**Background**

A flight research group develops aircraft for coastal observation. It needs a multipurpose tiltrotor unmanned aircraft that takes off vertically, turns its two rotors forward for cruise and returns to hover. It is a test aircraft for control and payload work, flown near its own crew from grass or hard standing in dry weather.

**Goals**

- Carry 3 kg under the body, on the group's payload plate: four M4 screws at 50 x 30 mm.
- Hover for at least 5 minutes with that payload.
- Carry 250 N of thrust at each rotor.
- Turn the rotors from hover to cruise in 10 s or less, and hold their angle if power fails.
- Survive landings at a 1 m/s sink without lasting damage.
- Let nobody standing beside the aircraft touch a turning blade from the side.
- Never leave thrust on one side only after a fault in a motor or its controller.
- Allow the crew to cut all rotor power, on the aircraft and by radio, even when the autopilot has stopped responding.

**Constraints**

- Take-off mass at most 45 kg with payload.
- At most 2.0 m wide, 2.0 m long and 0.9 m high, standing ready to fly, for the group's trailer.
- Power at 44.4 V, to suit the group's chargers, with power peaks of 13 kW.
- Air temperature 0 to 35 °C.
- Five aircraft a year. This is a premium product: function comes before cost, but tooling for so few cannot be paid back.
- The maker is a small prototype workshop. It cannot laminate fibre composites, and its powder printer takes pieces up to 380 mm.

## Design

**Hover sets the loads**

At 45 kg each rotor lifts 45 x 9.81 / 2 = 221 N. The structure is sized for 250 N. I lay the drive out for 43 kg, where I estimate 9.2 N m a rotor at 4,300 rpm, or 4.1 kW. At 45 kg the two need 18.4 x (45/43)^1.5 = 19.7 N m together.

**Shrouds, and a fan to balance the body**

Beside a 282 mm body, the 2.0 m limit leaves about 0.86 m a side. An open 0.8 m rotor would fit there and save the weight of a shroud, but its tips are exposed. A shroud that size would also have quarters too large for the printer. I choose a 640 mm bore and 350 mm outer radius, so a quarter ring fits the 380 mm chamber. The blade tips, at 317 mm radius, leave a 3 mm gap.

That gap rules out flapping blades and the cyclic control that needs them. Collective pitch gives roll, and flaps deflected oppositely under the two rotors give yaw. A ducted tail fan 797 mm behind the tilt axis gives pitch. The payload sits where it keeps the centre of gravity behind the masts, so the fan always lifts and need not reverse. Elevators take over in cruise.

**One motor, two rotors**

A motor in each pod would avoid shafts and gears, but one failure would leave thrust on one side. One 10 kW outrunner with 13 kW peaks therefore sits in the body. A 22 to 28 tooth belt gives 21 N m continuous and 26 N m peak at the centre shaft.

Hexagon shafts, 10 mm across flats, run through the hollow tilt trunnions and slide into sockets, so a duct can be drawn off. At 13 N m each carries about 66 MPa, reckoned as a 10 mm round bar. Over its 404 mm free length, with pinned ends, it whirls at about 7,800 rpm, well above 4,300.

Bought mitre gears, module 2.25 with 20 teeth, turn the drive up to each mast. Both crown wheels lie below the shaft, so the rotors turn oppositely. The gears run in oil in a turned 6061 case that forms part of the pod's skin, where rotor wash cools it.

**Pitching stiff blades**

With both rotors at one speed, roll needs variable pitch. A rod through each mast lifts a three-armed spider. The estimated 2.1 N m a blade, on 30 mm arms, needs 3 x 2.1 / 0.03 = 210 N; the linear servo gives 300 N.

Blades are routed from laminated maple, which needs no mould. Each has a bonded 7075 sleeve in a 7075 grip. Blade and grip pull an estimated 3 kN; the thrust bearing's static rating is 15.3 kN. At the blade bolt a bush of 8 mm outside diameter takes the shear: 3,000 / (2 x 29.8) = 50 MPa without counting the bolt.

**A metal frame for the tilt axis**

Bearings seated in printed shells would follow the shells' shrinkage errors. Four milled 6061 ribs carry them instead, dowelled to two 3 mm plates. The bearing centres of each trunnion are 71.5 mm apart, and the mast is 500 mm from the inner one. The outer bearing takes 250 x 500 / 71.5 = 1.75 kN against a 3.4 kN rating. The 32 x 2 mm spar stands at 250 x 320 / 1,331 = 60 MPa at its root.

A worm gear motor of 3.5 N m drives each duct through 18 and 108 teeth: about 20 N m and 10 degrees a second. A duct of about 7 kg, 50 mm out of balance, would need 3.4 N m. The rest is for the air's moment on the lip in transition, which is unmeasured. The self-locking worm holds the angle without power.

**Skins that fit the chamber**

Lamination is unavailable, and moulds do not suit five sets a year. The skins are printed PA12, 2.5 mm thick on the body and pods and about 2 mm on the ducts, wings and tail, then painted. The body is divided at bulkhead rings; its longest pieces just fit the chamber. At the pegged joints one peg meets a round hole and the other a slot, so unequal shrinkage does not jam them. Four M5 screws back the glue at each end of the mid hull, between the lift frame and the batteries or skids. The tail's 12 mm glued lap is backed too, by four 2.9 mm screws put in across it from outside, since no hand reaches down the closed boom. Without the glue, the tail's 6 N m at rest would load each with 6 / (2 x 0.043) = 70 N, or 8 MPa on the PA12.

Sheet parts are laser-cut. Shafts and fittings are turned and milled from bar, with hardened and ground steel at the gearbox bearings.

**Landing on springs**

Two bent 12 x 2 mm steel bows in rubber-lined clamps carry 16 mm tube skids. With the centre of gravity at the masts, the front bow takes 63% of the weight, or 139 N a foot at 45 kg. Over 173 mm that gives 139 x 173 / 136 = 177 MPa at rest. The front bow's share of a 1 m/s landing is 0.63 x 0.5 x 45 x 1² = 14 J. At a yield of 900 MPa a foot bears 139 x 900 / 177 = 707 N and gives about 13 mm, so its two feet spring back from only 2 x 0.5 x 707 x 0.013 = 9 J. A harder landing bends the bows; whether that spares the hull has to be worked out.

**Power, and cutting it**

Two 22.2 V, 30 Ah packs in series feed the controller through a 250 A fuse and a contactor. The contactor's coil runs through an arming plug and a radio relay, and through no logic. The plug sits on the side of the nose, about 330 mm from the nearest ring; on the hull beside a duct it would be only 80 mm from one. The tail fan is behind the same contactor. A backup pack keeps the controls alive. On the autopilot's supply rail the radio would fail with that rail, so it has its own 7.4 V regulator, fed from the supply that holds the contactor shut, with the backup pack behind it. A 290 m³/h belly fan draws air through the side intakes. Each duct's cable hangs in a slack loop beside its trunnion, then runs through the hollow inner wing.

**Building and reaching it**

The centre frame is built on the bench and lowered into the mid hull. Front hull sections, tail and skids follow, then the finished ducts slide in from the sides. Batteries come out from above, after the canopy and a two-screw bar. A belt change is slow: both ducts must be drawn and the frame lifted out.

**Check against the brief**

The wider bow tube and the rings' painted warnings asked for below are not yet in the model that follows, nor are the limits that the tilt board and the autopilot have to be programmed with. These, the crew's safe distance and the check of the fuse, plugs and contactor at peak power hold up its release.

- Payload: met, 3 kg on four M4 inserts at 50 x 30 mm.
- Hover: to be tested. At 232 A and 80% discharge, 24 Ah lasts 6.2 minutes.
- 250 N a rotor: to be tested. The spar and tilt bearings carry it by the sums above, but the printed hull round the frame has not been worked out, and the thrust itself is only estimated, at 264 N at peak.
- Tilt: 90 degrees in 9 s by gearing; to be tested in moving air. In flight the turn to cruise is missed for now, since the autopilot is to stop it at 35 degrees until full tilt is worked out and tested. Holding without power: met at rest by the self-locking worm; creep under vibration is to be tested.
- 1 m/s landing: missed, 9 J against 14 J at the front bow. Even a solid 12 mm bar would store only a quarter more, so wider bow tube has to be worked out, with its clamps, skids and load on the hull, then tested.
- Side contact with blades: met by the rings, which at the rotors reach from 82 mm below the blades' plane to 37 mm above it. They are open above and below, and there is no rotor brake, so each ring, the tail fan's too, must be painted with a warning to keep hands out until the blades stand still.
- Motor or controller fault: met for the main drive, since both rotors lose it together. A broken cross shaft or gear would still leave one side driven, a failed tail fan would end pitch control in hover, a failed pitch servo would leave the two thrusts unequal, and a failed tilt motor could leave them pointing apart. The tilt board must therefore halt both ducts once their angles differ by 3 degrees, 0.3 s after one motor stops. Ducts halted at a tilt can't return to hover, though, so the aircraft would come down with forward speed; for that and the rest, the crew's safe distance has to be worked out.
- Power cut: met, by plug and by radio; neither needs the autopilot or its supply rail. If the radio's own regulator fails, only the plug is left.
- Mass: met on the estimate of 37 kg with payload; to be weighed.
- Size: met, about 1.78 x 1.73 x 0.80 m.
- 44.4 V: met, 2 x 22.2 V. 13 kW peak: not shown. It draws 13,000 / 44.4 = 293 A, and more as the packs sag, through a 250 A fuse and plugs and a 300 A contactor. How long they bear it has to be worked out from their makers' curves, or larger ones fitted.
- 0 to 35 °C: cooling to be tested at 35 °C, and the packs' voltage and capacity under load at 0 °C.
- Cost: not costed.

Several weak spots remain. The batteries allow tests, not patrols. The four wing panels total 4 x 0.285 x 0.237 = 0.27 m², so at a lift coefficient of 1 in free air they carry 37 kg only at about 47 m/s; level flight at full tilt is unproven. More chord cannot cure this: drawn down level with the pod tails, 72 mm above the floor, the panels reach 4 x 0.285 x 0.31 = 0.35 m² and still need about 41 m/s. The autopilot must therefore limit the tilt in flight to 35 degrees, until drag and thrust at full tilt are worked out and tested; full cruise waits for that. At 37 kg the rotors should then carry the whole weight: they need 37 x 9.81 / cos 35° = 443 N, or by the hover estimate 18.4 x (443/422)^1.5 = 19.8 N m. That is only 6% under the 21 N m continuous, so it needs a test too. On the ground, cruise tilt leaves 10 mm under the rings, and the 95 degree limit about 4 mm, so the autopilot must land the aircraft in hover only. Collective takes 0.6 s over its full travel, which may limit roll control. The gear flanks stand at an estimated 630 MPa in hover before load factors, so their life needs a test.

design.py (build123d, millimetres) builds the pieces and their assembly, and ends with product, the parts list, where each made piece names the folder of its shop programs. Part 1 of 5:

FILE: design.py
"""Tilt-duct VTOL aircraft in hover. X is the tilt axis, the nose points to -Y, the skids stand on z = 0."""
import contextlib
import functools
import itertools
import math

from build123d import *


# ---------------------------------------------------------------- main sizes
TILT_Z = 360  # tilt axis above the floor
MAST_X = 540  # centre line to each mast
TILT_RANGE = (-10, 95)  # from hover; 90 is cruise
FLAP_RANGE = (-25, 25)
WALL = 2.5
SKIN = 2  # wall of ducts, wings and tail
BOND = 0.1  # glue line
SEAM = 0.4  # gap round a cover
PEG_D, PEG_L = 5, 6  # pegs that locate bonded shells
PEG_HOLE, PEG_SLOT = PEG_D + 0.3, 2  # their holes, and the travel of the slotted one of each pair
CLEAR = {3: 3.4, 4: 4.5, 5: 5.5}  # clearance holes, ISO 273
PITCH = {3: 0.5, 4: 0.7, 5: 0.8, 6: 1, 8: 1.25}  # coarse threads, ISO 261
INSERT_L = {3: 6, 4: 8, 5: 8}  # heat-set inserts
WASHER, WASHER_SEAT = (10, 5.3, 1), 11  # ISO 7089 M5: outside, bore, thickness; its counterbore
EDGE, FINE_EDGE, RING_EDGE = 0.5, 0.3, 0.2  # lead-in chamfers

# Fuselage lines: y, top, shoulder x and z, waist x and z, belly, depth of the side scoop
HULL = [
    (-672, 258, 8, 255, 9, 248, 243, 0),
    (-666, 268, 27, 257, 29, 248, 231, 0),
    (-650, 283, 50, 263, 53, 251, 214, 0),
    (-612, 311, 73, 282, 79, 262, 195, 1),
    (-560, 340, 86, 304, 96, 268, 182, 4),
    (-450, 384, 100, 339, 115, 281, 166, 11),
    (-340, 419, 109, 384, 128, 296, 155, 20),
    (-240, 452, 114, 427, 137, 311, 146, 28),
    (-135, 476, 118, 449, 141, 328, 141, 34),
    (0, 484, 120, 455, 141, 345, 140, 0),
    (130, 482, 117, 455, 140, 345, 141, 0),
    (240, 476, 107, 450, 134, 340, 147, 0),
    (320, 471, 96, 446, 120, 345, 168, 0),
    (420, 465, 78, 442, 92, 378, 265, 0),
    (520, 460, 63, 440, 68, 412, 362, 0),
    (600, 459, 58, 440, 60, 424, 398, 0),
    (650, 458, 56, 440, 58, 426, 406, 0),
]
CROWN, BILGE, BULGE = 2.2, 2.7, 5  # fullness of deck and bottom; swell of the sides behind the intakes
NOSE_Y, BAY_Y, INTAKE_Y, AFT_Y, TAIL_Y = -560, -340, -135, 240, 600  # joints of the shells; BAY_Y, AFT_Y and TAIL_Y are filled seams
FLANGE_T, FLANGE_W = 4, 12  # bulkhead rings at the joints
COVER_Z = 440  # lower edge of the upper cover
COVER_END = AFT_Y - 6  # the aft hull's deck reaches forward to meet it

# Dome: y, half width, foot (under the deck), top
DOME = [(-322, 22, 395, 418), (-310, 52, 396, 440), (-285, 77, 402, 466), (-240, 95, 416, 495), (-190, 102, 428, 513), (-135, 105, 436, 526),
        (-60, 106, 444, 539), (30, 105, 444, 544), (110, 96, 444, 533), (175, 74, 446, 510), (215, 44, 450, 488), (230, 18, 454, 472)]
DOME_FULL = 2.6


# ---------------------------------------------------------------- helpers
def rod(at, along, d, length):
    """A cylinder from a point along a direction."""
    return Solid.make_cylinder(d / 2, length, Plane(origin=at, z_dir=along))


def block(x0, x1, y0, y1, z0, z1):
    return Solid.make_box(abs(x1 - x0), abs(y1 - y0), abs(z1 - z0), Plane((min(x0, x1), min(y0, y1), min(z0, z1))))


def cut(*tools):
    add(list(tools), mode=Mode.SUBTRACT)


def polar(r, angle):
    return r * math.cos(math.radians(angle)), r * math.sin(math.radians(angle))


def circle_of(d, count, start=0):
    return [polar(d / 2, start + k * 360 / count) for k in range(count)]


def corners(x, y):
    return [(x, y), (-x, y), (-x, -y), (x, -y)]


def shifted(points, by):
    return [(x + by[0], y + by[1]) for x, y in points]


def faired(rows, at):
    """The row at a station, on curves that pass through all rows and never overshoot them."""
    k = max(i for i in range(len(rows) - 1) if rows[i][0] <= at or i == 0)
    rate = lambda i, c: (rows[i + 1][c] - rows[i][c]) / (rows[i + 1][0] - rows[i][0])

    def slope(i, c):
        p, q = rate(max(i - 1, 0), c), rate(min(i, len(rows) - 2), c)
        return 2 * p * q / (p + q) if p * q > 0 else 0

    h = rows[k + 1][0] - rows[k][0]
    t = (at - rows[k][0]) / h
    return [(1 + 2 * t) * (1 - t) ** 2 * rows[k][c] + t * (1 - t) ** 2 * h * slope(k, c) + t * t * (3 - 2 * t) * rows[k + 1][c] + t * t * (t - 1) * h * slope(k + 1, c)
            for c in range(1, len(rows[0]))]


def stations(rows, first, last, count, fine=400):
    """Stations at even steps along the skin, so that they crowd toward a round end."""
    spots = [first + (last - first) * k / fine for k in range(fine + 1)]
    sizes = [faired(rows, y) for y in spots]
    run = [0, *itertools.accumulate(math.hypot(spots[1] - first, max(abs(q - p) for p, q in zip(a, b))) for a, b in zip(sizes, sizes[1:]))]
    return [min(zip(run, spots), key=lambda s: abs(s[0] - run[-1] * k / (count - 1)))[1] for k in range(count)]


def curve(points):
    return Edge.make_spline([Vector(p) for p in points], parameters=list(range(len(points))))


def arch(half, foot, rise, full, count=12):
    """Points (x, z) of half a superellipse from +x to -x."""
    points = []
    for k in range(count + 1):
        c, s = polar(1, 180 * k / count)
        r = (abs(c) ** full + abs(s) ** full) ** (-1 / full)
        points.append((half * r * c, foot + rise * r * s))
    return points


def hull_section(y, wall=0, scooped=False):
    """Deck, two side bands and bottom at y, a wall inside the skin."""
    top, xs, zs, xw, zw, belly, dip = faired(HULL, y)
    lean = [math.hypot(1, (b - a) / 4) for a, b in zip(faired(HULL, y - 2), faired(HULL, y + 2))]
    dip = dip if scooped else -BULGE * min((zs - zw) / 100, 1)
    steep = wall * max(dip, 0) / 45
    top, xs, zs = top - wall * lean[0], xs - wall * lean[1] - steep, zs - wall * 0.6 * min((zs - zw) / 40, 1)
    xw, belly, dip = xw - wall * lean[3] - steep, belly + wall * lean[5], dip - steep
    deck = [(xs * u / 4, zs + (top - zs) * (1 - abs(u / 4) ** CROWN)) for u in range(-4, 5)]
    band = [(xs + (xw - xs) * u / 4 - dip * (1 - abs(u / 2 - 1) ** 2), zs + (zw - zs) * u / 4) for u in range(5)]
    runs = deck, band, arch(xw, zw, belly - zw, BILGE), [(-x, z) for x, z in band[::-1]]
    return Wire([curve([(x, y, z) for x, z in run]) for run in runs])


@functools.cache
def hull(y0, y1, wall=0):
    return Solid.make_loft([hull_section(y, wall, y1 <= INTAKE_Y) for y in stations(HULL, y0, y1, 12 if y1 <= NOSE_Y else 9)])


@functools.cache
def dome(y0, y1, wall=0):
    sections = []
    for y in stations(DOME, y0, y1, 14):
        half, foot, top = faired(DOME, y)
        lean = [min(math.hypot(1, (b - a) / 4), 2.2) for a, b in zip(faired(DOME, y - 2), faired(DOME, y + 2))]
        points = [(x, y, z) for x, z in arch(half - wall * lean[0], foot - wall, top - foot + wall - wall * lean[2], DOME_FULL)]
        sections.append(closed(points))
    return Solid.make_loft(sections)


def foil_half(u, nose=0.3):
    """Half thickness of a symmetric section at u of its chord, as a share of the greatest."""
    return math.sqrt(max(1 - (1 - u / nose) ** 2, 0)) if u < nose else 1 - ((u - nose) / (1 - nose)) ** 1.8


def foil_points(lead, trail, thick, wall=0, edge=1.6):
    """Points (chordwise, across) of a symmetric section from lead to trail. With a wall, those of the room inside it."""
    way, chord = math.copysign(1, trail - lead), abs(trail - lead)
    half = lambda s: edge / 2 * s / chord + (thick / 2 - edge / 2 * s / chord) * foil_half(s / chord)
    end = max(s for s in range(int(chord) + 1) if half(s) > wall + 1.5) if wall else chord
    start = 1.5 * wall
    spots = [start + (end - start) * (k / 9) ** 2 for k in range(1, 10)]
    upper = [(lead + way * s, max(half(s) - wall * 1.1, 0.6 * half(s - start) if s < chord / 8 else 0)) for s in spots]
    return upper[::-1] + [(lead + way * start, 0)] + [(c, -t) for c, t in upper]


def closed(points):
    return Wire([curve(points), Edge.make_line(points[-1], points[0])])


def foil(place, *sizes):
    """The section in space; place(chordwise, across) gives its points."""
    return closed([place(c, t) for c, t in foil_points(*sizes)])


def pegs(points, along):
    """Locating pegs with a tapered tip that stand on the points."""
    return [rod(Vector(p) - Vector(along), along, PEG_D, PEG_L).fuse(Solid.make_cone(PEG_D / 2, PEG_D / 2 - 0.7, 1, Plane(Vector(p) + Vector(along) * (PEG_L - 1), z_dir=along))) for p in points]


def peg_holes(points, along, spare=1):
    """A round hole for the first peg; for the second a slot that points to it, and takes up the shells' unequal shrinkage."""
    near, far = (Vector(p) - along * spare for p in points)
    with BuildSketch(Plane(far, x_dir=along.cross(far - near).cross(along), z_dir=along)) as slot:
        SlotCenterToCenter(PEG_SLOT, PEG_HOLE)
    return [rod(near, along, PEG_HOLE, PEG_L + 2 * spare), Solid.extrude(slot.sketch.face(), along * (PEG_L + 2 * spare))]


def tapped(at, along, d, depth):
    """A blind tapped hole, drilled three pitches deeper."""
    return rod(at, along, d, depth).fuse(rod(at, along, d - PITCH[d], depth + 3 * PITCH[d]))


def insert_hole(at, along, d, beyond=2):
    return rod(at, along, d + 1, INSERT_L[d]).fuse(rod(at, along, d + 0.4, INSERT_L[d] + beyond))


def contour(steps, inside=False, edge=EDGE):
    """The line (r, z) of steps (diameter, from, to), with its outer corners chamfered."""
    way, points = -1 if inside else 1, []
    for k, (d, z0, z1) in enumerate(steps):
        drops = [way * (d - steps[j][0]) / 2 if 0 <= j < len(steps) else 9 for j in (k - 1, k + 1)]
        c0, c1 = (edge if drop > 2 * edge + 0.1 and z1 - z0 > 3 * edge else 0 for drop in drops)
        points += [(d / 2 - way * c0, z0)] + [(d / 2, z0 + c0)] * bool(c0) + [(d / 2, z1 - c1)] * bool(c1) + [(d / 2 - way * c1, z1)]
    return points


def turn(outside, inside=(), edge=EDGE):
    """Revolves a stepped outside and a stepped bore about Z."""
    back = contour(inside, True, edge)[::-1] if inside else [(0, outside[-1][2]), (0, outside[0][1])]
    spin(contour(outside, False, edge) + back)


def spin(points, mode=Mode.ADD):
    with BuildSketch(Plane.XZ) as half:
        with BuildLine():
            Polyline(*points, close=True)
        make_face()
    revolve(half.sketch, Axis.Z, mode=mode)


def groove(d, z0, z1):
    spin([(d / 2, z0), (d / 2 + 3, z0), (d / 2 + 3, z1), (d / 2, z1)], Mode.SUBTRACT)


def recess(d, z0, z1):
    cut(rod((0, 0, z0), Z, d, z1 - z0))


def keyseat(plane, width, length, depth):
    """A round-ended keyseat that runs along the plane's X and is sunk under it."""
    with BuildSketch(plane) as seat:
        SlotOverall(length, width)
    extrude(seat.sketch, -depth, mode=Mode.SUBTRACT)


def hexagon(flats, z0, z1, mode=Mode.SUBTRACT):
    with BuildSketch(Plane.XY.offset(z0)) as socket:
        RegularPolygon(flats / 2, 6, major_radius=False)
    extrude(socket.sketch, z1 - z0, mode=mode)


def spur_teeth(module, teeth, backlash, z0, z1):
    """Cuts involute gaps, 20 degrees, with a tooth on +X."""
    pitch, inv = module * teeth / 2, lambda a: math.tan(a) - a
    base, root, tip = pitch * math.cos(math.radians(20)), pitch - 1.25 * module, pitch + 1.3 * module
    half = lambda r: math.degrees((math.pi * module + 2 * backlash) / (4 * pitch) - inv(math.radians(20)) + inv(math.acos(min(base / r, 1))))
    radii = [max(base, root) + (tip - max(base, root)) * k / 4 for k in range(5)]
    flanks = [[Vector(*polar(r, 180 / teeth + way * half(r)), z0) for r in radii] for way in (-1, 1)]
    feet = [Vector(*polar(root, 180 / teeth + way * half(root)), z0) for way in (-1, 1)]
    edges = [Edge.make_spline(flank) for flank in flanks] + [Edge.make_line(flanks[0][-1], flanks[1][-1]), Edge.make_line(*feet)]
    edges += [Edge.make_line(foot, flank[0]) for foot, flank in zip(feet, flanks) if root < base]
    gap = Solid.extrude(Face(Wire(edges)), (0, 0, z1 - z0))
    cut(*(gap.rotate(Axis.Z, k * 360 / teeth) for k in range(teeth)))


X, Y, Z = Vector(1, 0, 0), Vector(0, 1, 0), Vector(0, 0, 1)


# ---------------------------------------------------------------- bought bearings: bore, inner ring, outer ring's bore, outside, width
B624, B688, B6000, B6901 = (4, 6.9, 7.3, 13, 5), (8, 10.6, 11, 16, 5), (10, 15.1, 15.5, 26, 8), (12, 15.8, 16.2, 24, 6)
B6002, B6903, B6804, B6808 = (15, 20.4, 20.8, 32, 9), (17, 21.2, 21.6, 30, 7), (20, 23.8, 24.2, 32, 7), (40, 44.2, 44.6, 52, 7)
THRUST, THRUST_PLAY = (10, 24, 9), 1  # 51100: bore, outside, height; the housing washer's bore is so much wider
CLIP_D, CLIP_SLOT, CLIP_T = 33.7, 1.3, 1.2  # DIN 472 32 x 1.2, behind a 6002
SLIP = 0.02  # taken off a shaft that slides into its seat

# ---------------------------------------------------------------- centre frame. Pieces lie with Z along the tilt axis, measured from the centre line, and Y up.
RIB_T, RIB_HALF, RIB_TOP, RIB_FOOT = 10, 60, 42, -55
INNER_RIB, OUTER_RIB = 35, 105  # inboard faces
FRAME_X = OUTER_RIB + RIB_T
PLATE_T = 3
PLATE_SCREWS = (33, -45)  # heights of the M4 screws in the ribs' edges
EDGE_TAP = 10
PLATE_DOWELS, DOWEL, DOWEL_SEAT = (15, -27), (4, 10), (3.98, 8)  # two in each milled edge keep the ribs' bearings on one axis
HULL_SCREWS = [(u, v) for u in (-46, 46) for v in (20, -30)]  # M5, through the hull into the outer ribs
CAP_SCREWS = circle_of(61, 4)
RIB_BORE = 49  # shoulder behind a tilt bearing
INNER_SEAT = 8.5  # depth of the inner rib's bearing seat
TILT_MODULE, PINION_TEETH, WHEEL_TEETH, BACKLASH = 1, 18, 108, 0.06
TILT_CENTRES = TILT_MODULE * (PINION_TEETH + WHEEL_TEETH) / 2
WORM_SCREWS = [(u, TILT_CENTRES + v) for u in (-35, 13) for v in (-15, 15)]  # worm gear motor 58 x 40
WORM_PILOT, PINION_SHOULDER, PINION_SEAT = 13, 12, B688[3] + 0.03  # the bearing is set in retaining compound
BELT_PITCH, BELT_TEETH, BELT_W, SHAFT_TEETH, MOTOR_TEETH = 8, 54, 20, 28, 22  # 432-8M-20 with carbon cords: 820 N at 16 m/s, of which the peak takes 730
BELT_CENTRES = 115.75
MOTOR_PILOT, MOTOR_SCREWS = 25, [(u, v - BELT_CENTRES) for u, v in circle_of(44, 4, 45)]
SLOT_TRAVEL, SLOT_SHIFT = 5, 1.5  # the motor slides 4 up to slacken the belt and 1 down to tighten it
PILOT_SLOT = (MOTOR_PILOT + 0.2, [(0, SLOT_SHIFT - BELT_CENTRES)])
SCREW_SLOTS = (CLEAR[5], shifted(MOTOR_SCREWS, (0, SLOT_SHIFT)))
STOP_R, STOP_THREAD, STOP_SLOT, OVERRUN = 42, 6, 11, 2  # the head of a cap screw stops the wheel, 710 N at stall
STOP_ANGLE = sum(TILT_RANGE) / 2
STOP_HOLES = [polar(STOP_R, -90 + way * STOP_ANGLE) for way in (1, -1)]  # port, starboard
STOP_SWEEP = (TILT_RANGE[1] - TILT_RANGE[0]) / 2 + OVERRUN
INNER_RIB_LINE = [(RIB_HALF, RIB_FOOT), (RIB_HALF, RIB_TOP), (22, 86), (-44, 86), (-RIB_HALF, RIB_TOP), (-RIB_HALF, RIB_FOOT), (-26, -150), (26, -150)]
OUTER_RIB_LINE = [(RIB_HALF, RIB_FOOT), (RIB_HALF, RIB_TOP), (14, 77), (-14, 77), (-RIB_HALF, RIB_TOP), (-RIB_HALF, RIB_FOOT)]
RIB_CORNER, RIB_WINDOW = 5, (0, -66, 64, 36, 12)  # window: centre, size, corner radius
READER_X, READER_SCREWS = 72, (-12, 12)


def edge_holes(face, heights=PLATE_SCREWS):
    return [((way * RIB_HALF, v, face + RIB_T / 2), (-way, 0, 0)) for way in (1, -1) for v in heights]


def drill_edges(face):
    cut(*(tapped(at, along, 4, EDGE_TAP) for at, along in edge_holes(face)))
    cut(*(rod(at, along, *DOWEL_SEAT) for at, along in edge_holes(face, PLATE_DOWELS)))


def inner_rib_blank():
    with BuildSketch() as blank:
        Polygon(*INNER_RIB_LINE, align=None)
        fillet(blank.vertices(), RIB_CORNER)
        Circle(RIB_BORE / 2, mode=Mode.SUBTRACT)
        with Locations(RIB_WINDOW[:2]):
            RectangleRounded(*RIB_WINDOW[2:], mode=Mode.SUBTRACT)
    return blank.sketch


def make_inner_rib():
    with BuildPart() as rib:
        extrude(inner_rib_blank().moved(Pos(0, 0, INNER_RIB)), RIB_T, dir=Z)
        with Locations(Plane((0, 0, INNER_RIB), x_dir=X, z_dir=-Z)):
            Hole(B6808[3] / 2, INNER_SEAT)
        with Locations((0, 0, INNER_RIB + RIB_T)):
            for places, d in ((CAP_SCREWS, 3), (WORM_SCREWS, CLEAR[4]), ([(0, TILT_CENTRES)], WORM_PILOT)):
                with Locations(*places):
                    Hole(d / 2, RIB_T)
        with BuildSketch(Plane.XY.offset(INNER_RIB)):
            for width, places in (PILOT_SLOT, SCREW_SLOTS):
                with Locations(*places):
                    SlotCenterToCenter(SLOT_TRAVEL, width, rotation=90)
        extrude(amount=RIB_T, mode=Mode.SUBTRACT)
        drill_edges(INNER_RIB)
    return rib.part


def outer_rib_blank():
    with BuildSketch() as blank:
        Polygon(*OUTER_RIB_LINE, align=None)
        fillet(blank.vertices(), RIB_CORNER)
        Circle(RIB_BORE / 2, mode=Mode.SUBTRACT)
    return blank.sketch


def make_outer_rib():
    with BuildPart() as rib:
        extrude(outer_rib_blank().moved(Pos(0, 0, OUTER_RIB)), RIB_T, dir=Z)
        with Locations((0, 0, FRAME_X)):
            Hole(B6808[3] / 2, B6808[4])
            with Locations((0, TILT_CENTRES)):
                CounterBoreHole(PINION_SHOULDER / 2, PINION_SEAT / 2, B6808[4], RIB_T)
            for places, d in ((CAP_SCREWS, 3), (STOP_HOLES, STOP_THREAD), (HULL_SCREWS, 5)):
                with Locations(*places):
                    Hole(d / 2, RIB_T)
        drill_edges(OUTER_RIB)
    return rib.part


RIB_MIDDLES = [way * (face + RIB_T / 2) for way in (1, -1) for face in (INNER_RIB, OUTER_RIB)]
PLATE_HOLES = list(itertools.product(RIB_MIDDLES, PLATE_SCREWS))
DOWEL_HOLES, DOWEL_SLOTS = ([(x, v) for x in RIB_MIDDLES] for v in PLATE_DOWELS)  # a rib's upper dowel stands in a reamed hole, its lower in a slot that points to it
DOWEL_SLOT, DOWEL_TRAVEL = DOWEL[0] + SLIP, 2
PLATE_WINDOWS = [(0, -6, 48, 62, 12), (-75, -6, 40, 62, 12)]


def frame_plate_blank():
    with BuildSketch() as blank:
        with Locations((0, (RIB_TOP + RIB_FOOT) / 2)):
            RectangleRounded(2 * FRAME_X, RIB_TOP - RIB_FOOT, 3)
        for window in PLATE_WINDOWS:
            with Locations(window[:2]):
                RectangleRounded(*window[2:], mode=Mode.SUBTRACT)
        with Locations(*PLATE_HOLES):
            Circle(CLEAR[4] / 2, mode=Mode.SUBTRACT)
        with Locations(*((READER_X, v) for v in READER_SCREWS)):
            Circle(CLEAR[3] / 2, mode=Mode.SUBTRACT)
    return blank.sketch


def make_frame_plate():
    with BuildPart() as plate:
        extrude(frame_plate_blank(), PLATE_T, dir=Z)
        with Locations((0, 0, PLATE_T)), Locations(*DOWEL_HOLES):
            Hole(DOWEL[0] / 2)
        with BuildSketch(), Locations(*DOWEL_SLOTS):
            SlotCenterToCenter(DOWEL_TRAVEL, DOWEL_SLOT, rotation=90)
        extrude(amount=PLATE_T, mode=Mode.SUBTRACT)
    return plate.part


CAP_D, SHEET_T = 70, 2


def make_bearing_retainer():
    with BuildPart() as ring:
        with BuildSketch():
            Circle(CAP_D / 2)
            Circle(RIB_BORE / 2, mode=Mode.SUBTRACT)
            with Locations(*CAP_SCREWS):
                Circle(CLEAR[3] / 2, mode=Mode.SUBTRACT)
        extrude(amount=SHEET_T)
    return ring.part


SHAFT_BEARING, CAP_FLANGE = 26, 31  # inboard faces of the centre shaft's bearing and of its cap's flange
TILT_BEARINGS = (INNER_RIB + INNER_SEAT - B6808[4], FRAME_X - B6808[4])
CAP_OUT = [(40, SHAFT_BEARING, CAP_FLANGE), (CAP_D, CAP_FLANGE, INNER_RIB), (B6808[3] - 0.04, INNER_RIB, TILT_BEARINGS[0])]
CAP_IN = [(B6804[3], SHAFT_BEARING, SHAFT_BEARING + B6804[4]), (28, SHAFT_BEARING + B6804[4], INNER_RIB), (48, INNER_RIB, TILT_BEARINGS[0])]


def make_bearing_cap():
    with BuildPart() as cap:
        turn(CAP_OUT, CAP_IN, FINE_EDGE)
        with Locations((0, 0, INNER_RIB)), Locations(*CAP_SCREWS):
            Hole(CLEAR[3] / 2, INNER_RIB - CAP_FLANGE)
    return cap.part


STEADY_BEARING, STEADY_FLANGE = 20.5, 27  # the steady carries the far end of the motor's shaft, and slides with the motor
STEADY_OUT = [(38, 16.5, STEADY_FLANGE), (56, STEADY_FLANGE, INNER_RIB), (MOTOR_PILOT - 0.04, INNER_RIB, INNER_RIB + 3)]
STEADY_IN = [(B6002[3], 16.5, STEADY_BEARING + B6002[4]), (28, STEADY_BEARING + B6002[4], 31), (18, 31, INNER_RIB + 3)]
STEADY_CLIP, STEADY_SCREWS = (CLIP_D, STEADY_BEARING - CLIP_SLOT, STEADY_BEARING), shifted(MOTOR_SCREWS, (0, BELT_CENTRES))


def make_motor_steady():
    with BuildPart() as steady:
        turn(STEADY_OUT, STEADY_IN, FINE_EDGE)
        recess(*STEADY_CLIP)
        with Locations((0, 0, INNER_RIB)), Locations(*STEADY_SCREWS):
            Hole(5 / 2, INNER_RIB - STEADY_FLANGE)
    return steady.part


HEX, HEX_SOCKET, HEX_PILOT, HEX_DEPTH = 10, 10.1, 10.2, 15
CENTRE_END, PULLEY_BORE, FUNNEL = 34, 22, 2.5  # the funnel catches the cross shaft's tip as a duct slides home
CENTRE_SOCKET = CENTRE_END - FUNNEL - HEX_DEPTH
CENTRE_OUT = [(B6804[0], -CENTRE_END, -SHAFT_BEARING), (PULLEY_BORE - SLIP, -SHAFT_BEARING, SHAFT_BEARING), (B6804[0], SHAFT_BEARING, CENTRE_END)]
CENTRE_BORE = contour([(HEX_PILOT, -CENTRE_END, CENTRE_END)], True, FUNNEL)
CENTRE_KEY = (6, 28, 3.5, 6)  # DIN 6885: width, length, depth in the shaft, middle


def make_centre_shaft():
    with BuildPart() as shaft:
        spin(contour(CENTRE_OUT) + CENTRE_BORE[::-1])
        hexagon(HEX_SOCKET, CENTRE_SOCKET, CENTRE_END)
        hexagon(HEX_SOCKET, -CENTRE_END, -CENTRE_SOCKET)
        keyseat(Plane((PULLEY_BORE / 2, 0, CENTRE_KEY[3]), x_dir=Z, z_dir=X), *CENTRE_KEY[:3])
    return shaft.part


FLANGE_D, FLANGE_AT, FLANGE_JOINT, FLANGE_SCREWS = 72, 178, 184, circle_of(60, 6)
FLANGE_PILOT = 40
TRUNNION_OUT = [(B6808[0] - SLIP, 36, FRAME_X), (44, FRAME_X, FLANGE_AT), (FLANGE_D, FLANGE_AT, FLANGE_JOINT), (FLANGE_PILOT - SLIP, FLANGE_JOINT, FLANGE_JOINT + 3)]
TRUNNION_IN = [(25, 36, 118), (34, 118, FLANGE_JOINT + 3)]
WHEEL_SCREW_AT, WHEEL_SCREW_ANGLES = 84, (55, 125)


def radial(r, angle, z):
    """A point on a cylinder about Z, and the way from it to the axis."""
    return (*polar(r, angle), z), (*polar(-1, angle), 0)


def make_trunnion():
    with BuildPart() as trunnion:
        turn(TRUNNION_OUT, TRUNNION_IN)
        with Locations((0, 0, FLANGE_JOINT)), Locations(*FLANGE_SCREWS):
            Hole(CLEAR[5] / 2, FLANGE_JOINT - FLANGE_AT)
        cut(*(rod(*radial(B6808[0] / 2, a, WHEEL_SCREW_AT), 5, 10) for a in WHEEL_SCREW_ANGLES))
    return trunnion.part


# Each end of a spar is bonded over a spigot and pinned to it by two screws. At 250 N on the hub the inner spar's root stands at 60 MPa.
SPAR_D, SPAR_WALL, SPAR_FROM, SPAR_TO = 32, 2, 82, 320  # from the mast
SPAR_L, SPAR_PIN, SPAR_PIN_HOLE = SPAR_TO - SPAR_FROM, 26, 4.1
SPIGOT_D, SPIGOT_BORE = SPAR_D - 2 * SPAR_WALL - 2 * BOND, 22
ROOT_BACK, ROOT_SHOULDER, ROOT_COLLAR, ROOT_SPIGOT = FLANGE_JOINT + 10, MAST_X - SPAR_TO, 40, 65
ROOT_OUT = [(FLANGE_D, FLANGE_JOINT, ROOT_BACK), (ROOT_COLLAR, ROOT_BACK, ROOT_SHOULDER), (SPIGOT_D, ROOT_SHOULDER, ROOT_SHOULDER + ROOT_SPIGOT)]
ROOT_IN = [(FLANGE_PILOT, FLANGE_JOINT, FLANGE_JOINT + 4), (30, FLANGE_JOINT + 4, ROOT_SHOULDER - 8), (SPIGOT_BORE, ROOT_SHOULDER - 8, ROOT_SHOULDER + ROOT_SPIGOT)]
EAR_SCREWS, EAR_SEAT, EAR_HEAD = [polar(30, a) for a in (30, 150)], FLANGE_JOINT + 4.5, 8  # M4, into the duct's ring


def pin_holes(z, d=SPIGOT_D):
    """Two holes that face each other along X."""
    return [radial(d / 2, angle, z) for angle in (0, 180)]


def tap_for_pins(z):
    cut(*(rod(at, along, 4, SPIGOT_D / 2) for at, along in pin_holes(z)))


def make_root_fitting():
    with BuildPart() as fitting:
        turn(ROOT_OUT, ROOT_IN)
        with Locations((0, 0, ROOT_BACK)), Locations(*FLANGE_SCREWS):
            Hole(5 / 2, ROOT_BACK - FLANGE_JOINT)
        with Locations(Plane((0, 0, FLANGE_JOINT), x_dir=-X, z_dir=-Z)), Locations(*EAR_SCREWS):
            CounterBoreHole(CLEAR[4] / 2, EAR_HEAD / 2, EAR_SEAT - FLANGE_JOINT, ROOT_BACK - FLANGE_JOINT)
        tap_for_pins(ROOT_SHOULDER + SPAR_PIN)
    return fitting.part


def make_spar():
    with BuildPart() as spar:
        with BuildSketch():
            Circle(SPAR_D / 2)
            Circle(SPAR_D / 2 - SPAR_WALL, mode=Mode.SUBTRACT)
        extrude(amount=SPAR_L)
        cut(*(rod((-SPAR_D, 0, z), X, SPAR_PIN_HOLE, 2 * SPAR_D) for z in (SPAR_PIN, SPAR_L - SPAR_PIN)))
    return spar.part


PLUG_END, PLUG_FLOOR = SPAR_TO + 8, SPAR_TO - 4  # the duct's ring is screwed to the plug
PLUG_OUT = [(SPIGOT_D, SPAR_TO - 36, SPAR_TO), (SPAR_D, SPAR_TO, PLUG_END)]


def make_spar_plug():
    with BuildPart() as plug:
        turn(PLUG_OUT)
        recess(SPIGOT_BORE, PLUG_OUT[0][1], PLUG_FLOOR)
        with Locations((0, 0, PLUG_END)):
            Hole(5 / 2)
        tap_for_pins(SPAR_TO - SPAR_PIN)
    return plug.part


WHEEL_FACE, WHEEL_HUB, RING_SEAT, RING_W = (92, 104), 60, 50, 8
WHEEL_FROM, WHEEL_PILOT = TILT_BEARINGS[0] + B6808[4], RIB_BORE - 0.4  # both ribs' bores hold the wheel in line while its trunnion is out
WHEEL_OUT = [(44, WHEEL_FROM, WHEEL_FROM + 0.5), (WHEEL_PILOT, WHEEL_FROM + 0.5, READER_X - RING_W / 2), (RING_SEAT, READER_X - RING_W / 2, READER_X + RING_W / 2),
             (WHEEL_HUB, READER_X + RING_W / 2, WHEEL_FACE[0]), (TILT_MODULE * (WHEEL_TEETH + 2), *WHEEL_FACE),
             (WHEEL_PILOT, WHEEL_FACE[1], TILT_BEARINGS[1] - 0.5), (44, TILT_BEARINGS[1] - 0.5, TILT_BEARINGS[1])]
WHEEL_WINDOW, WHEEL_WINDOWS = 16, [polar(40, a) for a in range(-10, 191, 40)]
WHEEL_IN = [(B6808[0], WHEEL_OUT[0][1], TILT_BEARINGS[1])]
WHEEL_SCREW_HOLE = 5.1


def stop_slot():
    with BuildSketch() as slot:
        SlotArc(Edge.make_circle(STOP_R, Plane.XY, 270 - STOP_SWEEP, 270 + STOP_SWEEP), STOP_SLOT)
    return slot.sketch


def make_tilt_wheel():
    with BuildPart() as wheel:
        turn(WHEEL_OUT, WHEEL_IN, FINE_EDGE)
        spur_teeth(TILT_MODULE, WHEEL_TEETH, BACKLASH, *WHEEL_FACE)
        extrude(stop_slot().moved(Pos(0, 0, WHEEL_FACE[0])), WHEEL_FACE[1] - WHEEL_FACE[0], dir=Z, mode=Mode.SUBTRACT)
        cut(*(rod(*radial(WHEEL_HUB / 2, a, WHEEL_SCREW_AT), WHEEL_SCREW_HOLE, 12) for a in WHEEL_SCREW_ANGLES))
        with Locations((0, 0, WHEEL_FACE[1])), Locations(*WHEEL_WINDOWS):
            Hole(WHEEL_WINDOW / 2, WHEEL_FACE[1] - WHEEL_FACE[0])
    return wheel.part


PINION_FACE, PINION_HUB, WORM_SHAFT = (90, 104.5), 18, (8, 25)
CROSS_PIN, CROSS_PIN_AT = (3, 16), 53  # ISO 8752: it shears at 25 N m, five times the motor's stall
PINION_OUT = [(PINION_HUB, 46, 64), (12, 64, PINION_FACE[0]), (TILT_MODULE * (PINION_TEETH + 2), *PINION_FACE), (10, PINION_FACE[1], TILT_BEARINGS[1]), (B688[0], TILT_BEARINGS[1], 114)]
PINION_BORE = (WORM_SHAFT[0], PINION_OUT[0][1], 61)
PINION_BORE_LINE = [*contour([PINION_BORE], True, FINE_EDGE)[:2], (PINION_BORE[0] / 2, PINION_BORE[2])]


def make_tilt_pinion():
    with BuildPart() as pinion:
        turn(PINION_OUT, edge=FINE_EDGE)
        spin([(0, PINION_BORE[1]), *PINION_BORE_LINE, (0, PINION_BORE[2])], Mode.SUBTRACT)
        spur_teeth(TILT_MODULE, PINION_TEETH, BACKLASH, *PINION_FACE)
        cut(rod(*radial(PINION_HUB / 2, 90, CROSS_PIN_AT), CROSS_PIN[0], PINION_HUB))
    return pinion.part


# ---------------------------------------------------------------- pod gearbox. The origin is where the tilt axis meets the mast.
# Each pair passes 9.2 N m at 4,300 rpm in hover and 13 N m at the peak: flanks at 630 and 750 MPa before load factors, keys at 56 and 79 MPa.
# It runs in 25 ml of gear oil; the case is the pod's skin, and the rotor's wash takes its 70 W away.
MAST_D, MAST_BORE, COLLAR_D, LAND_D = B6002[0], 6, 19, B6903[0]
BEVEL_MODULE, BEVEL_TEETH, BEVEL_FACE, BEVEL_HUB = 2.25, 20, 10.5, 26
BEVEL_FRONT, BEVEL_BACK, GEAR_BEARING = 16.5, 34, 36  # from the apex; the crown wheel lies under it
BEARING_BACK = GEAR_BEARING + B6002[4]
KEY, KEY_SEAT, KEY_TOP = 5, 3, 9.8  # DIN 6885 5 x 5
GEAR_KEY_L, HUB_KEY_L, GEAR_KEY_AT = 16, 20, 26
SEAL_W, O_CORD, O_GROOVE, O_DEPTH = 7, 1.5, 2, 1.15
O_LEAD, O_LEAD_ANGLE = 1.2, 20  # lead-in of each bore that takes an O-ring, ISO 3601-2; its edges are rounded by hand, and the ring goes in oiled
O_FLARE = O_LEAD * math.tan(math.radians(O_LEAD_ANGLE))
CASE_D, CASE_Z, CASE_FLAT, CASE_ROOM, SIDE_BORE = 80, (-31, 31), 29.5, 50, 49
CASE_TAPER, CASE_NECK, CASE_TOP = (20, 36.5), 36, 44  # where the taper begins, and its radius at the top face; the boss of the upper seal
TOP_BEARING, TOP_SEAL = 26.5, CASE_TOP - SEAL_W
CASE_LINE = [(CASE_D / 2 - EDGE, CASE_Z[0]), (CASE_D / 2, CASE_Z[0] + EDGE), (CASE_D / 2, CASE_TAPER[0]), (CASE_TAPER[1], CASE_Z[1]),
             (CASE_NECK / 2, CASE_Z[1]), (CASE_NECK / 2, CASE_TOP - EDGE), (CASE_NECK / 2 - EDGE, CASE_TOP)]
CASE_IN = [(CASE_ROOM, CASE_Z[0], 26), (B6903[3], 26, TOP_SEAL - 1.5), (26, TOP_SEAL - 1.5, TOP_SEAL), (B6903[3], TOP_SEAL, CASE_TOP)]
CASE_BORE = [(CASE_ROOM / 2 + O_FLARE, CASE_Z[0]), (CASE_ROOM / 2, CASE_Z[0] + O_LEAD), *contour(CASE_IN, True)[2:]]
CASE_SCREWS, CASE_TAP, HOUSING_SCREWS, HOUSING_TAP = corners(*polar(32, 60)), 10.5, corners(23, 18), 8  # M4, blind, clear of the oil
POD_TOP_SCREWS, POD_TOP_TAP = circle_of(56, 2, 90), 7
FILLER, FILLER_AT = (8, 1, 8), polar(25.5, 45)  # DIN 908 M8 x 1: thread, pitch, length


def make_gear_case():
    with BuildPart() as case:
        spin(CASE_LINE + CASE_BORE[::-1])
        cut(*(block(way * CASE_FLAT, way * CASE_D, -CASE_D, CASE_D, *CASE_Z) for way in (1, -1)), rod((-CASE_D, 0, 0), X, SIDE_BORE, 2 * CASE_D))
        cut(*(Solid.make_cone(SIDE_BORE / 2 + O_FLARE, SIDE_BORE / 2, O_LEAD, Plane((way * CASE_FLAT, 0, 0), z_dir=X * -way)) for way in (1, -1)))
        cut(*(tapped((way * CASE_FLAT, y, z), X * -way, 4, HOUSING_TAP) for way in (1, -1) for y, z in HOUSING_SCREWS))
        cut(*(tapped((x, y, CASE_Z[0]), Z, 4, CASE_TAP) for x, y in CASE_SCREWS))
        cut(*(tapped((x, y, CASE_Z[1]), -Z, 3, POD_TOP_TAP) for x, y in POD_TOP_SCREWS))
        cut(rod((*FILLER_AT, CASE_Z[1]), -Z, FILLER[0], FILLER[2]).fuse(rod((*FILLER_AT, CASE_Z[1]), -Z, FILLER[0] - FILLER[1], FILLER[2] + 2)))
    return case.part


FOOT_SEAL, FOOT_SEAL_AT = (12, 35), -62  # bore, outside; its air side
COVER_D, COVER_FLANGE, COVER_RIM = 74.8, CASE_Z[0] - 7, CASE_Z[0] + 4.5
COVER_SEAL = (CASE_ROOM - 2 * O_DEPTH, CASE_Z[0] + 1, CASE_Z[0] + 1 + O_GROOVE)
COVER_OUT = [(40, FOOT_SEAL_AT, COVER_FLANGE), (COVER_D, COVER_FLANGE, CASE_Z[0]), (CASE_ROOM - 0.04, CASE_Z[0], COVER_RIM)]
COVER_IN = [(FOOT_SEAL[1], FOOT_SEAL_AT, FOOT_SEAL_AT + SEAL_W), (B6002[3], FOOT_SEAL_AT + SEAL_W, -GEAR_BEARING), (28, -GEAR_BEARING, -32), (43, -32, COVER_RIM)]  # the shoulder takes the lift
COVER_CLIP = (CLIP_D, -BEARING_BACK - CLIP_SLOT, -BEARING_BACK)
SERVO_POSTS = circle_of(54, 4, 45)
RIM_SCREWS, RIM_TAP = [radial(COVER_D / 2, a, (COVER_FLANGE + CASE_Z[0]) / 2) for a in range(45, 360, 90)], 6.5  # M3, for the pod's body
RIM_DRILL = 7.3  # the drill's point stays clear of the servo posts' threads


def make_gear_cover():
    with BuildPart() as cover:
        turn(COVER_OUT, COVER_IN, FINE_EDGE)
        groove(*COVER_SEAL)
        recess(*COVER_CLIP)
        for places, d in ((CASE_SCREWS, CLEAR[4]), (SERVO_POSTS, 3)):
            with Locations((0, 0, CASE_Z[0])), Locations(*places):
                Hole(d / 2, CASE_Z[0] - COVER_FLANGE)
        cut(*(rod(at, along, 3, RIM_TAP).fuse(rod(at, along, 3 - PITCH[3], RIM_DRILL)) for at, along in RIM_SCREWS))
    return cover.part


# One housing on each flat carries a spar. The inboard one holds the pinion, whose near bearing takes 820 N and lasts 1,400 h; a cap shuts the other.
HOUSING_FROM, HOUSING_FLANGE, HOUSING_NECK, FAR_BEARING, HOUSING_SPIGOT = CASE_FLAT - 4, CASE_FLAT + 5, 47, 70, 50
HOUSING_SQUARE, FAR_BACK = (54, 9), FAR_BEARING + B6903[4]  # the flange: side, corner radius
HOUSING_SEAL = (SIDE_BORE - 2 * O_DEPTH, HOUSING_FROM + 1, HOUSING_FROM + 1 + O_GROOVE)
HOUSING_OUT = [(SIDE_BORE - 0.04, HOUSING_FROM, CASE_FLAT), (72, CASE_FLAT, HOUSING_FLANGE), (38, HOUSING_FLANGE, HOUSING_NECK), (34, HOUSING_NECK, SPAR_FROM),
               (SPIGOT_D, SPAR_FROM, SPAR_FROM + HOUSING_SPIGOT)]
HOUSING_IN = [(42, HOUSING_FROM, 28), (B6002[3], 28, BEARING_BACK), (B6903[3], BEARING_BACK, FAR_BACK), (26, FAR_BACK, FAR_BACK + 1), (SPIGOT_BORE, FAR_BACK + 1, SPAR_FROM + HOUSING_SPIGOT)]
HOUSING_CLIP = (CLIP_D, GEAR_BEARING - CLIP_SLOT, GEAR_BEARING)


def housing_flange():
    with BuildSketch() as flange:
        RectangleRounded(HOUSING_SQUARE[0], *HOUSING_SQUARE)
    return flange.sketch


def make_pinion_housing():
    with BuildPart() as housing:
        turn(HOUSING_OUT, HOUSING_IN, FINE_EDGE)
        extrude(housing_flange(), HOUSING_OUT[-1][2], dir=Z, mode=Mode.INTERSECT)
        groove(*HOUSING_SEAL)
        recess(*HOUSING_CLIP)
        with Locations((0, 0, HOUSING_FLANGE)), Locations(*HOUSING_SCREWS):
            Hole(CLEAR[4] / 2, HOUSING_FLANGE - CASE_FLAT)
        tap_for_pins(SPAR_FROM + SPAR_PIN)
    return housing.part


END_CAP, END_STEP, END_SINK, END_HOLE, END_TAP = (19, 4), (14, 0.5), 13.5, 6.4, 14  # with a countersunk M6 it clamps a pinion, or a grip's bearings
END_OUT = [(END_STEP[0], -END_STEP[1], 0), (END_CAP[0], 0, END_CAP[1])]


def make_end_cap():
    with BuildPart() as cap:
        turn(END_OUT, edge=FINE_EDGE)
        with Locations((0, 0, END_CAP[1])):
            CounterSinkHole(END_HOLE / 2, END_SINK / 2, counter_sink_angle=90)
    return cap.part


SOCKET_END, SOCKET_PILOT, SOCKET_D, SOCKET_SCREW = 104, 20, 20, 97
INPUT_OUT = [(MAST_D, BEVEL_FRONT + 0.7, BEARING_BACK), (LAND_D, BEARING_BACK, FAR_BACK + 2), (SOCKET_D, FAR_BACK + 2, SOCKET_END)]


def make_pinion_shaft():
    with BuildPart() as shaft:
        turn(INPUT_OUT, edge=FINE_EDGE)
        with Locations((0, 0, SOCKET_END)):
            Hole(HEX_PILOT / 2, SOCKET_PILOT)
        hexagon(HEX_SOCKET, SOCKET_END - HEX_DEPTH, SOCKET_END)
        cut(rod(*radial(SOCKET_D / 2, 90, SOCKET_SCREW), 4, SOCKET_D / 2), tapped((0, 0, INPUT_OUT[0][1]), Z, 6, END_TAP))
        keyseat(Plane((MAST_D / 2, 0, GEAR_KEY_AT), x_dir=Z, z_dir=X), KEY, GEAR_KEY_L, KEY_SEAT)
    return shaft.part


CROSS_TIP = [(2, 0), (5, 7), (6, 8)]  # radius, length: a cone that finds the centre shaft's socket
CROSS_FROM = CENTRE_SOCKET + 1 - CROSS_TIP[1][1]
CROSS_L = MAST_X - SOCKET_END + HEX_DEPTH - 0.5 - CROSS_FROM


def make_cross_shaft():
    with BuildPart() as shaft:
        hexagon(HEX, 0, CROSS_L, Mode.ADD)
        spin([*CROSS_TIP, (CROSS_TIP[-1][0], 0)], Mode.SUBTRACT)
    return shaft.part


GEAR_SPACER = (COLLAR_D, MAST_D + 0.25, GEAR_BEARING - BEVEL_BACK)  # ground to set the backlash; also under each mast nut and hub
BLADE_Z, HUB_H, MAST_NUT, RUN_OUT = 67, 26, (14, 21, 7), 1.5  # M14 x 1: thread, flats, height
HUB_Z = (BLADE_Z - HUB_H / 2, BLADE_Z + HUB_H / 2)
MAST_Z, FOOT_NUT = (FOOT_SEAL_AT - 1, HUB_Z[1] + MAST_NUT[2] + 2), -BEARING_BACK - GEAR_SPACER[2]
MAST_OUT = [(FOOT_SEAL[0], MAST_Z[0], FOOT_SEAL_AT + SEAL_W), (MAST_NUT[0], FOOT_SEAL_AT + SEAL_W, FOOT_NUT + RUN_OUT), (MAST_D, FOOT_NUT + RUN_OUT, -BEVEL_FRONT),
            (COLLAR_D, -BEVEL_FRONT, TOP_BEARING), (LAND_D, TOP_BEARING, HUB_Z[0] - GEAR_SPACER[2]), (MAST_D - SLIP, HUB_Z[0] - GEAR_SPACER[2], HUB_Z[1] - RUN_OUT),
            (MAST_NUT[0], HUB_Z[1] - RUN_OUT, MAST_Z[1])]
MAST_CLIP = (16.2, TOP_BEARING + B6903[4], TOP_BEARING + B6903[4] + 1.1)  # DIN 471 17 x 1; the upper bearing is fast on the mast and floats in the case
MAST_KEYS = [(-GEAR_KEY_AT, GEAR_KEY_L), (BLADE_Z - 1, HUB_KEY_L)]
ROD_BUSH = (5, 7, 5)  # wrapped bush: bore, outside, length
MAST_IN = [(MAST_BORE, MAST_Z[0], MAST_Z[1] - ROD_BUSH[2]), (ROD_BUSH[1], MAST_Z[1] - ROD_BUSH[2], MAST_Z[1])]


def make_mast():
    with BuildPart() as mast:
        turn(MAST_OUT, MAST_IN, FINE_EDGE)
        groove(*MAST_CLIP)
        for z, length in MAST_KEYS:
            keyseat(Plane((MAST_D / 2, 0, z), x_dir=Z, z_dir=X), KEY, length, KEY_SEAT)
    return mast.part


GRIP_SPACER = (15, THRUST[0] + 0.1, 1)  # ground to leave the grip 0.05 of end play
GRIP_D, BUSH_HOLE, SHANK_HOLE = 30, 8, 8.2
BLADE_BUSH = (BUSH_HOLE - SLIP, 5.1, GRIP_D)


def plain_ring(outside, bore, length, edge=RING_EDGE):
    with BuildPart() as ring:
        turn([(outside, 0, length)], [(bore, 0, length)], edge)
    return ring.part


def make_gear_spacer():
    return plain_ring(*GEAR_SPACER, 0)


def make_grip_spacer():
    return plain_ring(*GRIP_SPACER, 0)


def make_blade_bush():
    return plain_ring(*BLADE_BUSH)


# ---------------------------------------------------------------- rotor head
# At 4,300 rpm a blade with its grip pulls 3 kN, a fifth of the thrust bearing's static rating, and turns itself toward flat pitch with up to 2.1 N m.
# The spindle's collar is drawn against the hub with 15 kN and takes the flap moment, 15 N m at most, off the thread; it would lift at 39 N m.
HUB_D, HUB_FLAT = 50, 22
SPINDLE_THREAD, SPINDLE_RUN, SPINDLE_PILOT, SPINDLE_SEAT, SPINDLE_HEX = 8, 9.5, 12, 5.3, 18  # the seat is deep enough for the thread's run-out
SPINDLE_ANGLES = (60, 180, 300)  # from the keyway
HUB_OUT, HUB_IN = [(HUB_D, *HUB_Z)], [(MAST_D, *HUB_Z)]


def make_hub():
    with BuildPart() as hub:
        turn(HUB_OUT, HUB_IN, FINE_EDGE)
        cut(block(0, KEY_TOP, -KEY / 2, KEY / 2, *HUB_Z))
        for angle in SPINDLE_ANGLES:
            with Locations(Plane((*polar(HUB_FLAT, angle), BLADE_Z), x_dir=Z, z_dir=(*polar(1, angle), 0))):
                Box(2 * HUB_H, HUB_D, 10, align=(Align.CENTER, Align.CENTER, Align.MIN), mode=Mode.SUBTRACT)
                CounterBoreHole(SPINDLE_THREAD / 2, SPINDLE_PILOT / 2, SPINDLE_SEAT, HUB_FLAT - 2)
        with Locations((0, 0, HUB_Z[1])), Locations(*DRIVE_HOLES):
            Hole(DRIVE_HOLE / 2)
    return hub.part


COLLAR_TO, GRIP_FROM, THRUST_AT, BOLT_R, GRIP_TO = HUB_FLAT + 3, HUB_FLAT + 3.5, 37, 70, 84  # radii from the mast
INNER_BACK, OUTER_BEARING = GRIP_FROM + B6901[4], THRUST_AT + THRUST[2] + GRIP_SPACER[2]
SPINDLE_END = OUTER_BEARING + B6000[4]
SPINDLE_OUT = [(SPINDLE_THREAD, MAST_D / 2 + 1, HUB_FLAT - 2), (SPINDLE_PILOT - SLIP, HUB_FLAT - 2, HUB_FLAT), (SPINDLE_HEX + 4, HUB_FLAT, COLLAR_TO),
               (15, COLLAR_TO, GRIP_FROM), (B6901[0], GRIP_FROM, INNER_BACK), (THRUST[0], INNER_BACK, SPINDLE_END)]


def make_spindle():
    with BuildPart() as spindle:
        turn(SPINDLE_OUT, edge=FINE_EDGE)
        hexagon(SPINDLE_HEX, 0, SPINDLE_END, Mode.INTERSECT)
        cut(tapped((0, 0, SPINDLE_END), -Z, 6, END_TAP))
    return spindle.part


ARM_FROM, ARM_T, ARM_R, ARM_RING, ARM_TIP = 30, 8, 30, 40, 10
GRIP_OUT = [(GRIP_D + 3, GRIP_FROM, ARM_FROM), (GRIP_D - SLIP, ARM_FROM, GRIP_TO)]
GRIP_IN = [(B6901[3], GRIP_FROM, INNER_BACK), (20, INNER_BACK, INNER_BACK + 0.5), (13, INNER_BACK + 0.5, THRUST_AT),  # this wall backs the whole of the thrust washer
           (THRUST[1], THRUST_AT, OUTER_BEARING - 3), (B6000[3], OUTER_BEARING - 3, GRIP_TO)]
ARM_SCREW_AT, ARM_SCREW_HOLE = ARM_FROM + ARM_T / 2, 3.1


def make_grip():  # the blade's white cuff; Z along the blade, X up
    with BuildPart() as grip:
        turn(GRIP_OUT, GRIP_IN, FINE_EDGE)
        cut(rod((GRIP_D, 0, BOLT_R), -X, BUSH_HOLE, 2 * GRIP_D), rod((GRIP_D, 0, ARM_SCREW_AT), -X, 3, GRIP_D))
    return grip.part


SHANK_FROM, SHANK_D = SPINDLE_END + 5.5, 21.6  # the sleeve is bonded on the blade's shank, and takes the pull to the bolt
ROOT_SLEEVE_OUT, ROOT_SLEEVE_IN = [(B6000[3] - SLIP, SHANK_FROM, GRIP_TO)], [(SHANK_D + 4 * BOND, SHANK_FROM, GRIP_TO)]

def make_root_sleeve():
    with BuildPart() as sleeve:
        turn(ROOT_SLEEVE_OUT, ROOT_SLEEVE_IN, FINE_EDGE)
        cut(rod((GRIP_D, 0, BOLT_R), -X, BUSH_HOLE, 2 * GRIP_D))
    return sleeve.part


def pitch_arm_outline():
    with BuildSketch() as outline:
        Circle(ARM_RING / 2)
        with Locations((ARM_R / 2, 0)):
            SlotCenterToCenter(ARM_R, ARM_TIP)
        fillet(outline.vertices().filter_by(lambda v: 5 < v.X < ARM_RING / 2), 7)
    return outline.sketch


def make_pitch_arm():  # the same either way up
    with BuildPart() as arm:
        extrude(pitch_arm_outline(), ARM_T)
        with Locations((0, 0, ARM_T)):
            Hole(GRIP_D / 2)
            with Locations((ARM_R, 0)):
                Hole(3 / 2)
        cut(rod((0, ARM_RING, ARM_T / 2), -Y, ARM_SCREW_HOLE, ARM_RING))
    return arm.part


BALL_D, BALL_W, PITCH_LINK = 7, 7, 44
BALL_AT = ARM_FROM + ARM_T + BALL_W / 2
SPIDER_R, SPIDER_LEAD = math.hypot(BALL_AT, ARM_R), math.degrees(math.atan2(ARM_R, BALL_AT))
SPIDER_ARM, SPIDER_TIP, SPIDER_H, SPIDER_BOSS = 9, 8, 14, 20
SPIDER_END, SPIDER_Z = SPIDER_R - BALL_W / 2, BLADE_Z + PITCH_LINK - SPIDER_TIP / 2
SPIDER_LINE = [(SPIDER_BOSS / 2, SPIDER_H), (38, SPIDER_TIP), (48, SPIDER_TIP), (48, 0)]
SPIDER_TAP, ROD_END, SPIDER_BORE = 7, 4, 4.1
ROD_SEAT_D, ROD_SEAT_L = ROD_BUSH[0] + SLIP, 8  # the rod's plain shank enters the spider and keeps the links' bending off the thread
DRIVE_PIN, DRIVE_CIRCLE, DRIVE_FOOT = (4, 50), 34, 65  # three pins in the spider slide in the hub and turn the spider with it
DRIVE_SEAT, DRIVE_HOLE = DRIVE_PIN[0] - 0.02, 4.4
DRIVE_HOLES = [polar(DRIVE_CIRCLE / 2, a + hand * SPIDER_LEAD) for hand in (1, -1) for a in SPINDLE_ANGLES]  # a set for each sense of rotation


def spider_outline():
    with BuildSketch() as outline:
        Circle(SPIDER_BOSS / 2)
        with PolarLocations(SPIDER_END / 2, 3):
            Rectangle(SPIDER_END, SPIDER_ARM)
        fillet(outline.vertices().filter_by(lambda v: abs(math.hypot(v.X, v.Y) - SPIDER_BOSS / 2) < 0.01), 6.5)
    return outline.sketch


def make_spider():
    with BuildPart() as spider:
        spin([(SPIDER_BORE / 2, 0), (SPIDER_BORE / 2, SPIDER_H), *SPIDER_LINE])
        extrude(spider_outline(), SPIDER_H, mode=Mode.INTERSECT)
        recess(ROD_SEAT_D, 0, ROD_SEAT_L)
        cut(*(tapped(*radial(SPIDER_END, a, SPIDER_TIP / 2), 3, SPIDER_TAP) for a in (0, 120, 240)))
        with Locations((0, 0, SPIDER_H)), Locations(*circle_of(DRIVE_CIRCLE, 3)):
            Hole(DRIVE_SEAT / 2)
    return spider.part


CUP_Z, CUP_BEARING, CUP_FLOOR = (-96, -75), -82.6, -88.5
CUP_GROOVE = (13.6, CUP_BEARING + B624[4], CUP_BEARING + B624[4] + 1.1)  # DIN 472 13 x 1
CUP_OUT = [(18, *CUP_Z)]
CUP_IN = [(5, CUP_Z[0], CUP_FLOOR), (10, CUP_FLOOR, CUP_BEARING), (B624[3], CUP_BEARING, CUP_Z[1])]
ROD_OUT = [(ROD_END, CUP_FLOOR + 1, CUP_GROOVE[1]), (ROD_BUSH[0], CUP_GROOVE[1], SPIDER_Z + ROD_SEAT_L), (ROD_END, SPIDER_Z + ROD_SEAT_L, SPIDER_Z + SPIDER_H + 6.5)]
ROD_THREADS = (6.5, 10)  # lengths of M4 at the foot and at the top, where a lock nut clamps the spider on the shoulder


def make_pitch_cup():
    with BuildPart() as cup:
        turn(CUP_OUT, CUP_IN, FINE_EDGE)
        recess(*CUP_GROOVE)
    return cup.part


def make_pitch_rod():
    with BuildPart() as pitch_rod:
        turn(ROD_OUT, edge=FINE_EDGE)
    return pitch_rod.part


SKID_D, SKID_WALL, SKID_X, SKID_Y = 16, 1.5, 213, (-250, 325)
BOW_D, BOW_WALL, BOW_Z, BOW_R, BOW_ANGLE, BOW_Y = 12, 2, 150, 50, 54, (-170, 288)
BOW_LEG = (BOW_Z - SKID_D / 2) / math.sin(math.radians(BOW_ANGLE))
BOW_CORNER = SKID_X - BOW_LEG * math.cos(math.radians(BOW_ANGLE))
LEG_HOLE = 12.1


def make_skid():  # the legs enter from +X
    with BuildPart() as skid:
        with BuildSketch():
            Circle(SKID_D / 2)
            Circle(SKID_D / 2 - SKID_WALL, mode=Mode.SUBTRACT)
        extrude(amount=SKID_Y[1] - SKID_Y[0])
        cut(*(rod((0, 0, y - SKID_Y[0]), X, LEG_HOLE, SKID_D) for y in BOW_Y))
    return skid.part


def make_bow():
    foot = SKID_D / 2 - BOW_Z
    with BuildPart() as bow:
        with BuildLine(Plane.XZ) as path:
            FilletPolyline((-SKID_X, foot), (-BOW_CORNER, 0), (BOW_CORNER, 0), (SKID_X, foot), radius=BOW_R)
        with BuildSketch(Plane(path.line @ 0, z_dir=path.line % 0)):
            Circle(BOW_D / 2)
            Circle(BOW_D / 2 - BOW_WALL, mode=Mode.SUBTRACT)
        sweep(path=path.line)
    return bow.part


# ---------------------------------------------------------------- trays and small sheet pieces
TRAY_Y, TRAY_L = 153, 150
POWER_Z, POWER_W, POWER_SCREWS = 170, 160, corners(70, 67)
AVIONICS_Z, AVIONICS_W, AVIONICS_SCREWS, BUFFER_H = 345, 188, corners(88, 62), 15
CONTROLLER_AT, CONTROLLER_SCREWS = (0, -30), corners(50, 25)
CONTACTOR_AT, CONTACTOR_SCREWS = (-40, 40), [(0, -15), (0, 15)]
FUSE_BOX_AT, FUSE_BOX_SCREWS = (4, 40), [(0, -20), (0, 20)]
BOARD, BOARD_AT, BOARD_SCREWS, STANDOFF_H = (90, 60, 1.6), (-32, -36), corners(40, 25), 10
BOARD_SOCKETS = {"supply": (28, 23), "backup": (16, 23), "autopilot": (-4, -25), "arming plug": (-26, 23), "remote cut": (39, 9), "radio supply": (39, 0), "coil": (22, -23),
                 "port motor": (39, -9), "starboard motor": (-27, -23), "port encoder": (-39, 9), "starboard encoder": (-39, -9)}
TRAY_GROMMET, TRAY_GROMMET_AT = (25, SHEET_T, 19, 31), (42, -52)  # hole, panel, bore, flange


def make_power_tray():
    with BuildPart() as tray:
        with BuildSketch():
            RectangleRounded(POWER_W, TRAY_L, 6)
            with Locations(*POWER_SCREWS):
                Circle(CLEAR[4] / 2, mode=Mode.SUBTRACT)
            with Locations(*shifted(CONTROLLER_SCREWS, CONTROLLER_AT), *shifted(CONTACTOR_SCREWS, CONTACTOR_AT), *shifted(FUSE_BOX_SCREWS, FUSE_BOX_AT)):
                Circle(CLEAR[3] / 2, mode=Mode.SUBTRACT)
        extrude(amount=SHEET_T)
    return tray.part


def make_avionics_tray():
    with BuildPart() as tray:
        with BuildSketch():
            RectangleRounded(AVIONICS_W, TRAY_L, 6)
            with Locations(*AVIONICS_SCREWS):
                Circle(CLEAR[4] / 2, mode=Mode.SUBTRACT)
            with Locations(*shifted(BOARD_SCREWS, BOARD_AT)):
                Circle(CLEAR[3] / 2, mode=Mode.SUBTRACT)
            with Locations(TRAY_GROMMET_AT):
                Circle(TRAY_GROMMET[0] / 2, mode=Mode.SUBTRACT)
        extrude(amount=SHEET_T)
    return tray.part


def make_tilt_board():
    with BuildPart() as board:
        with BuildSketch():
            Rectangle(*BOARD[:2])
            with Locations(*BOARD_SCREWS):
                Circle(3.2 / 2, mode=Mode.SUBTRACT)
        extrude(amount=BOARD[2])
    return board.part


PACK, PACK_Y, PACK_Z = (65, 122, 217), -207, 178  # 6S 30 Ah, standing
PACK_X = PACK[0] / 2 + 1.5  # a rib parts the two, and leaves them room to swell
BAR_SCREW_X, BAR_W = 76, 20
PAD_T, BAR_Z = 6, PACK_Z + PACK[2] + 4  # the foam under the bar is squeezed by a third
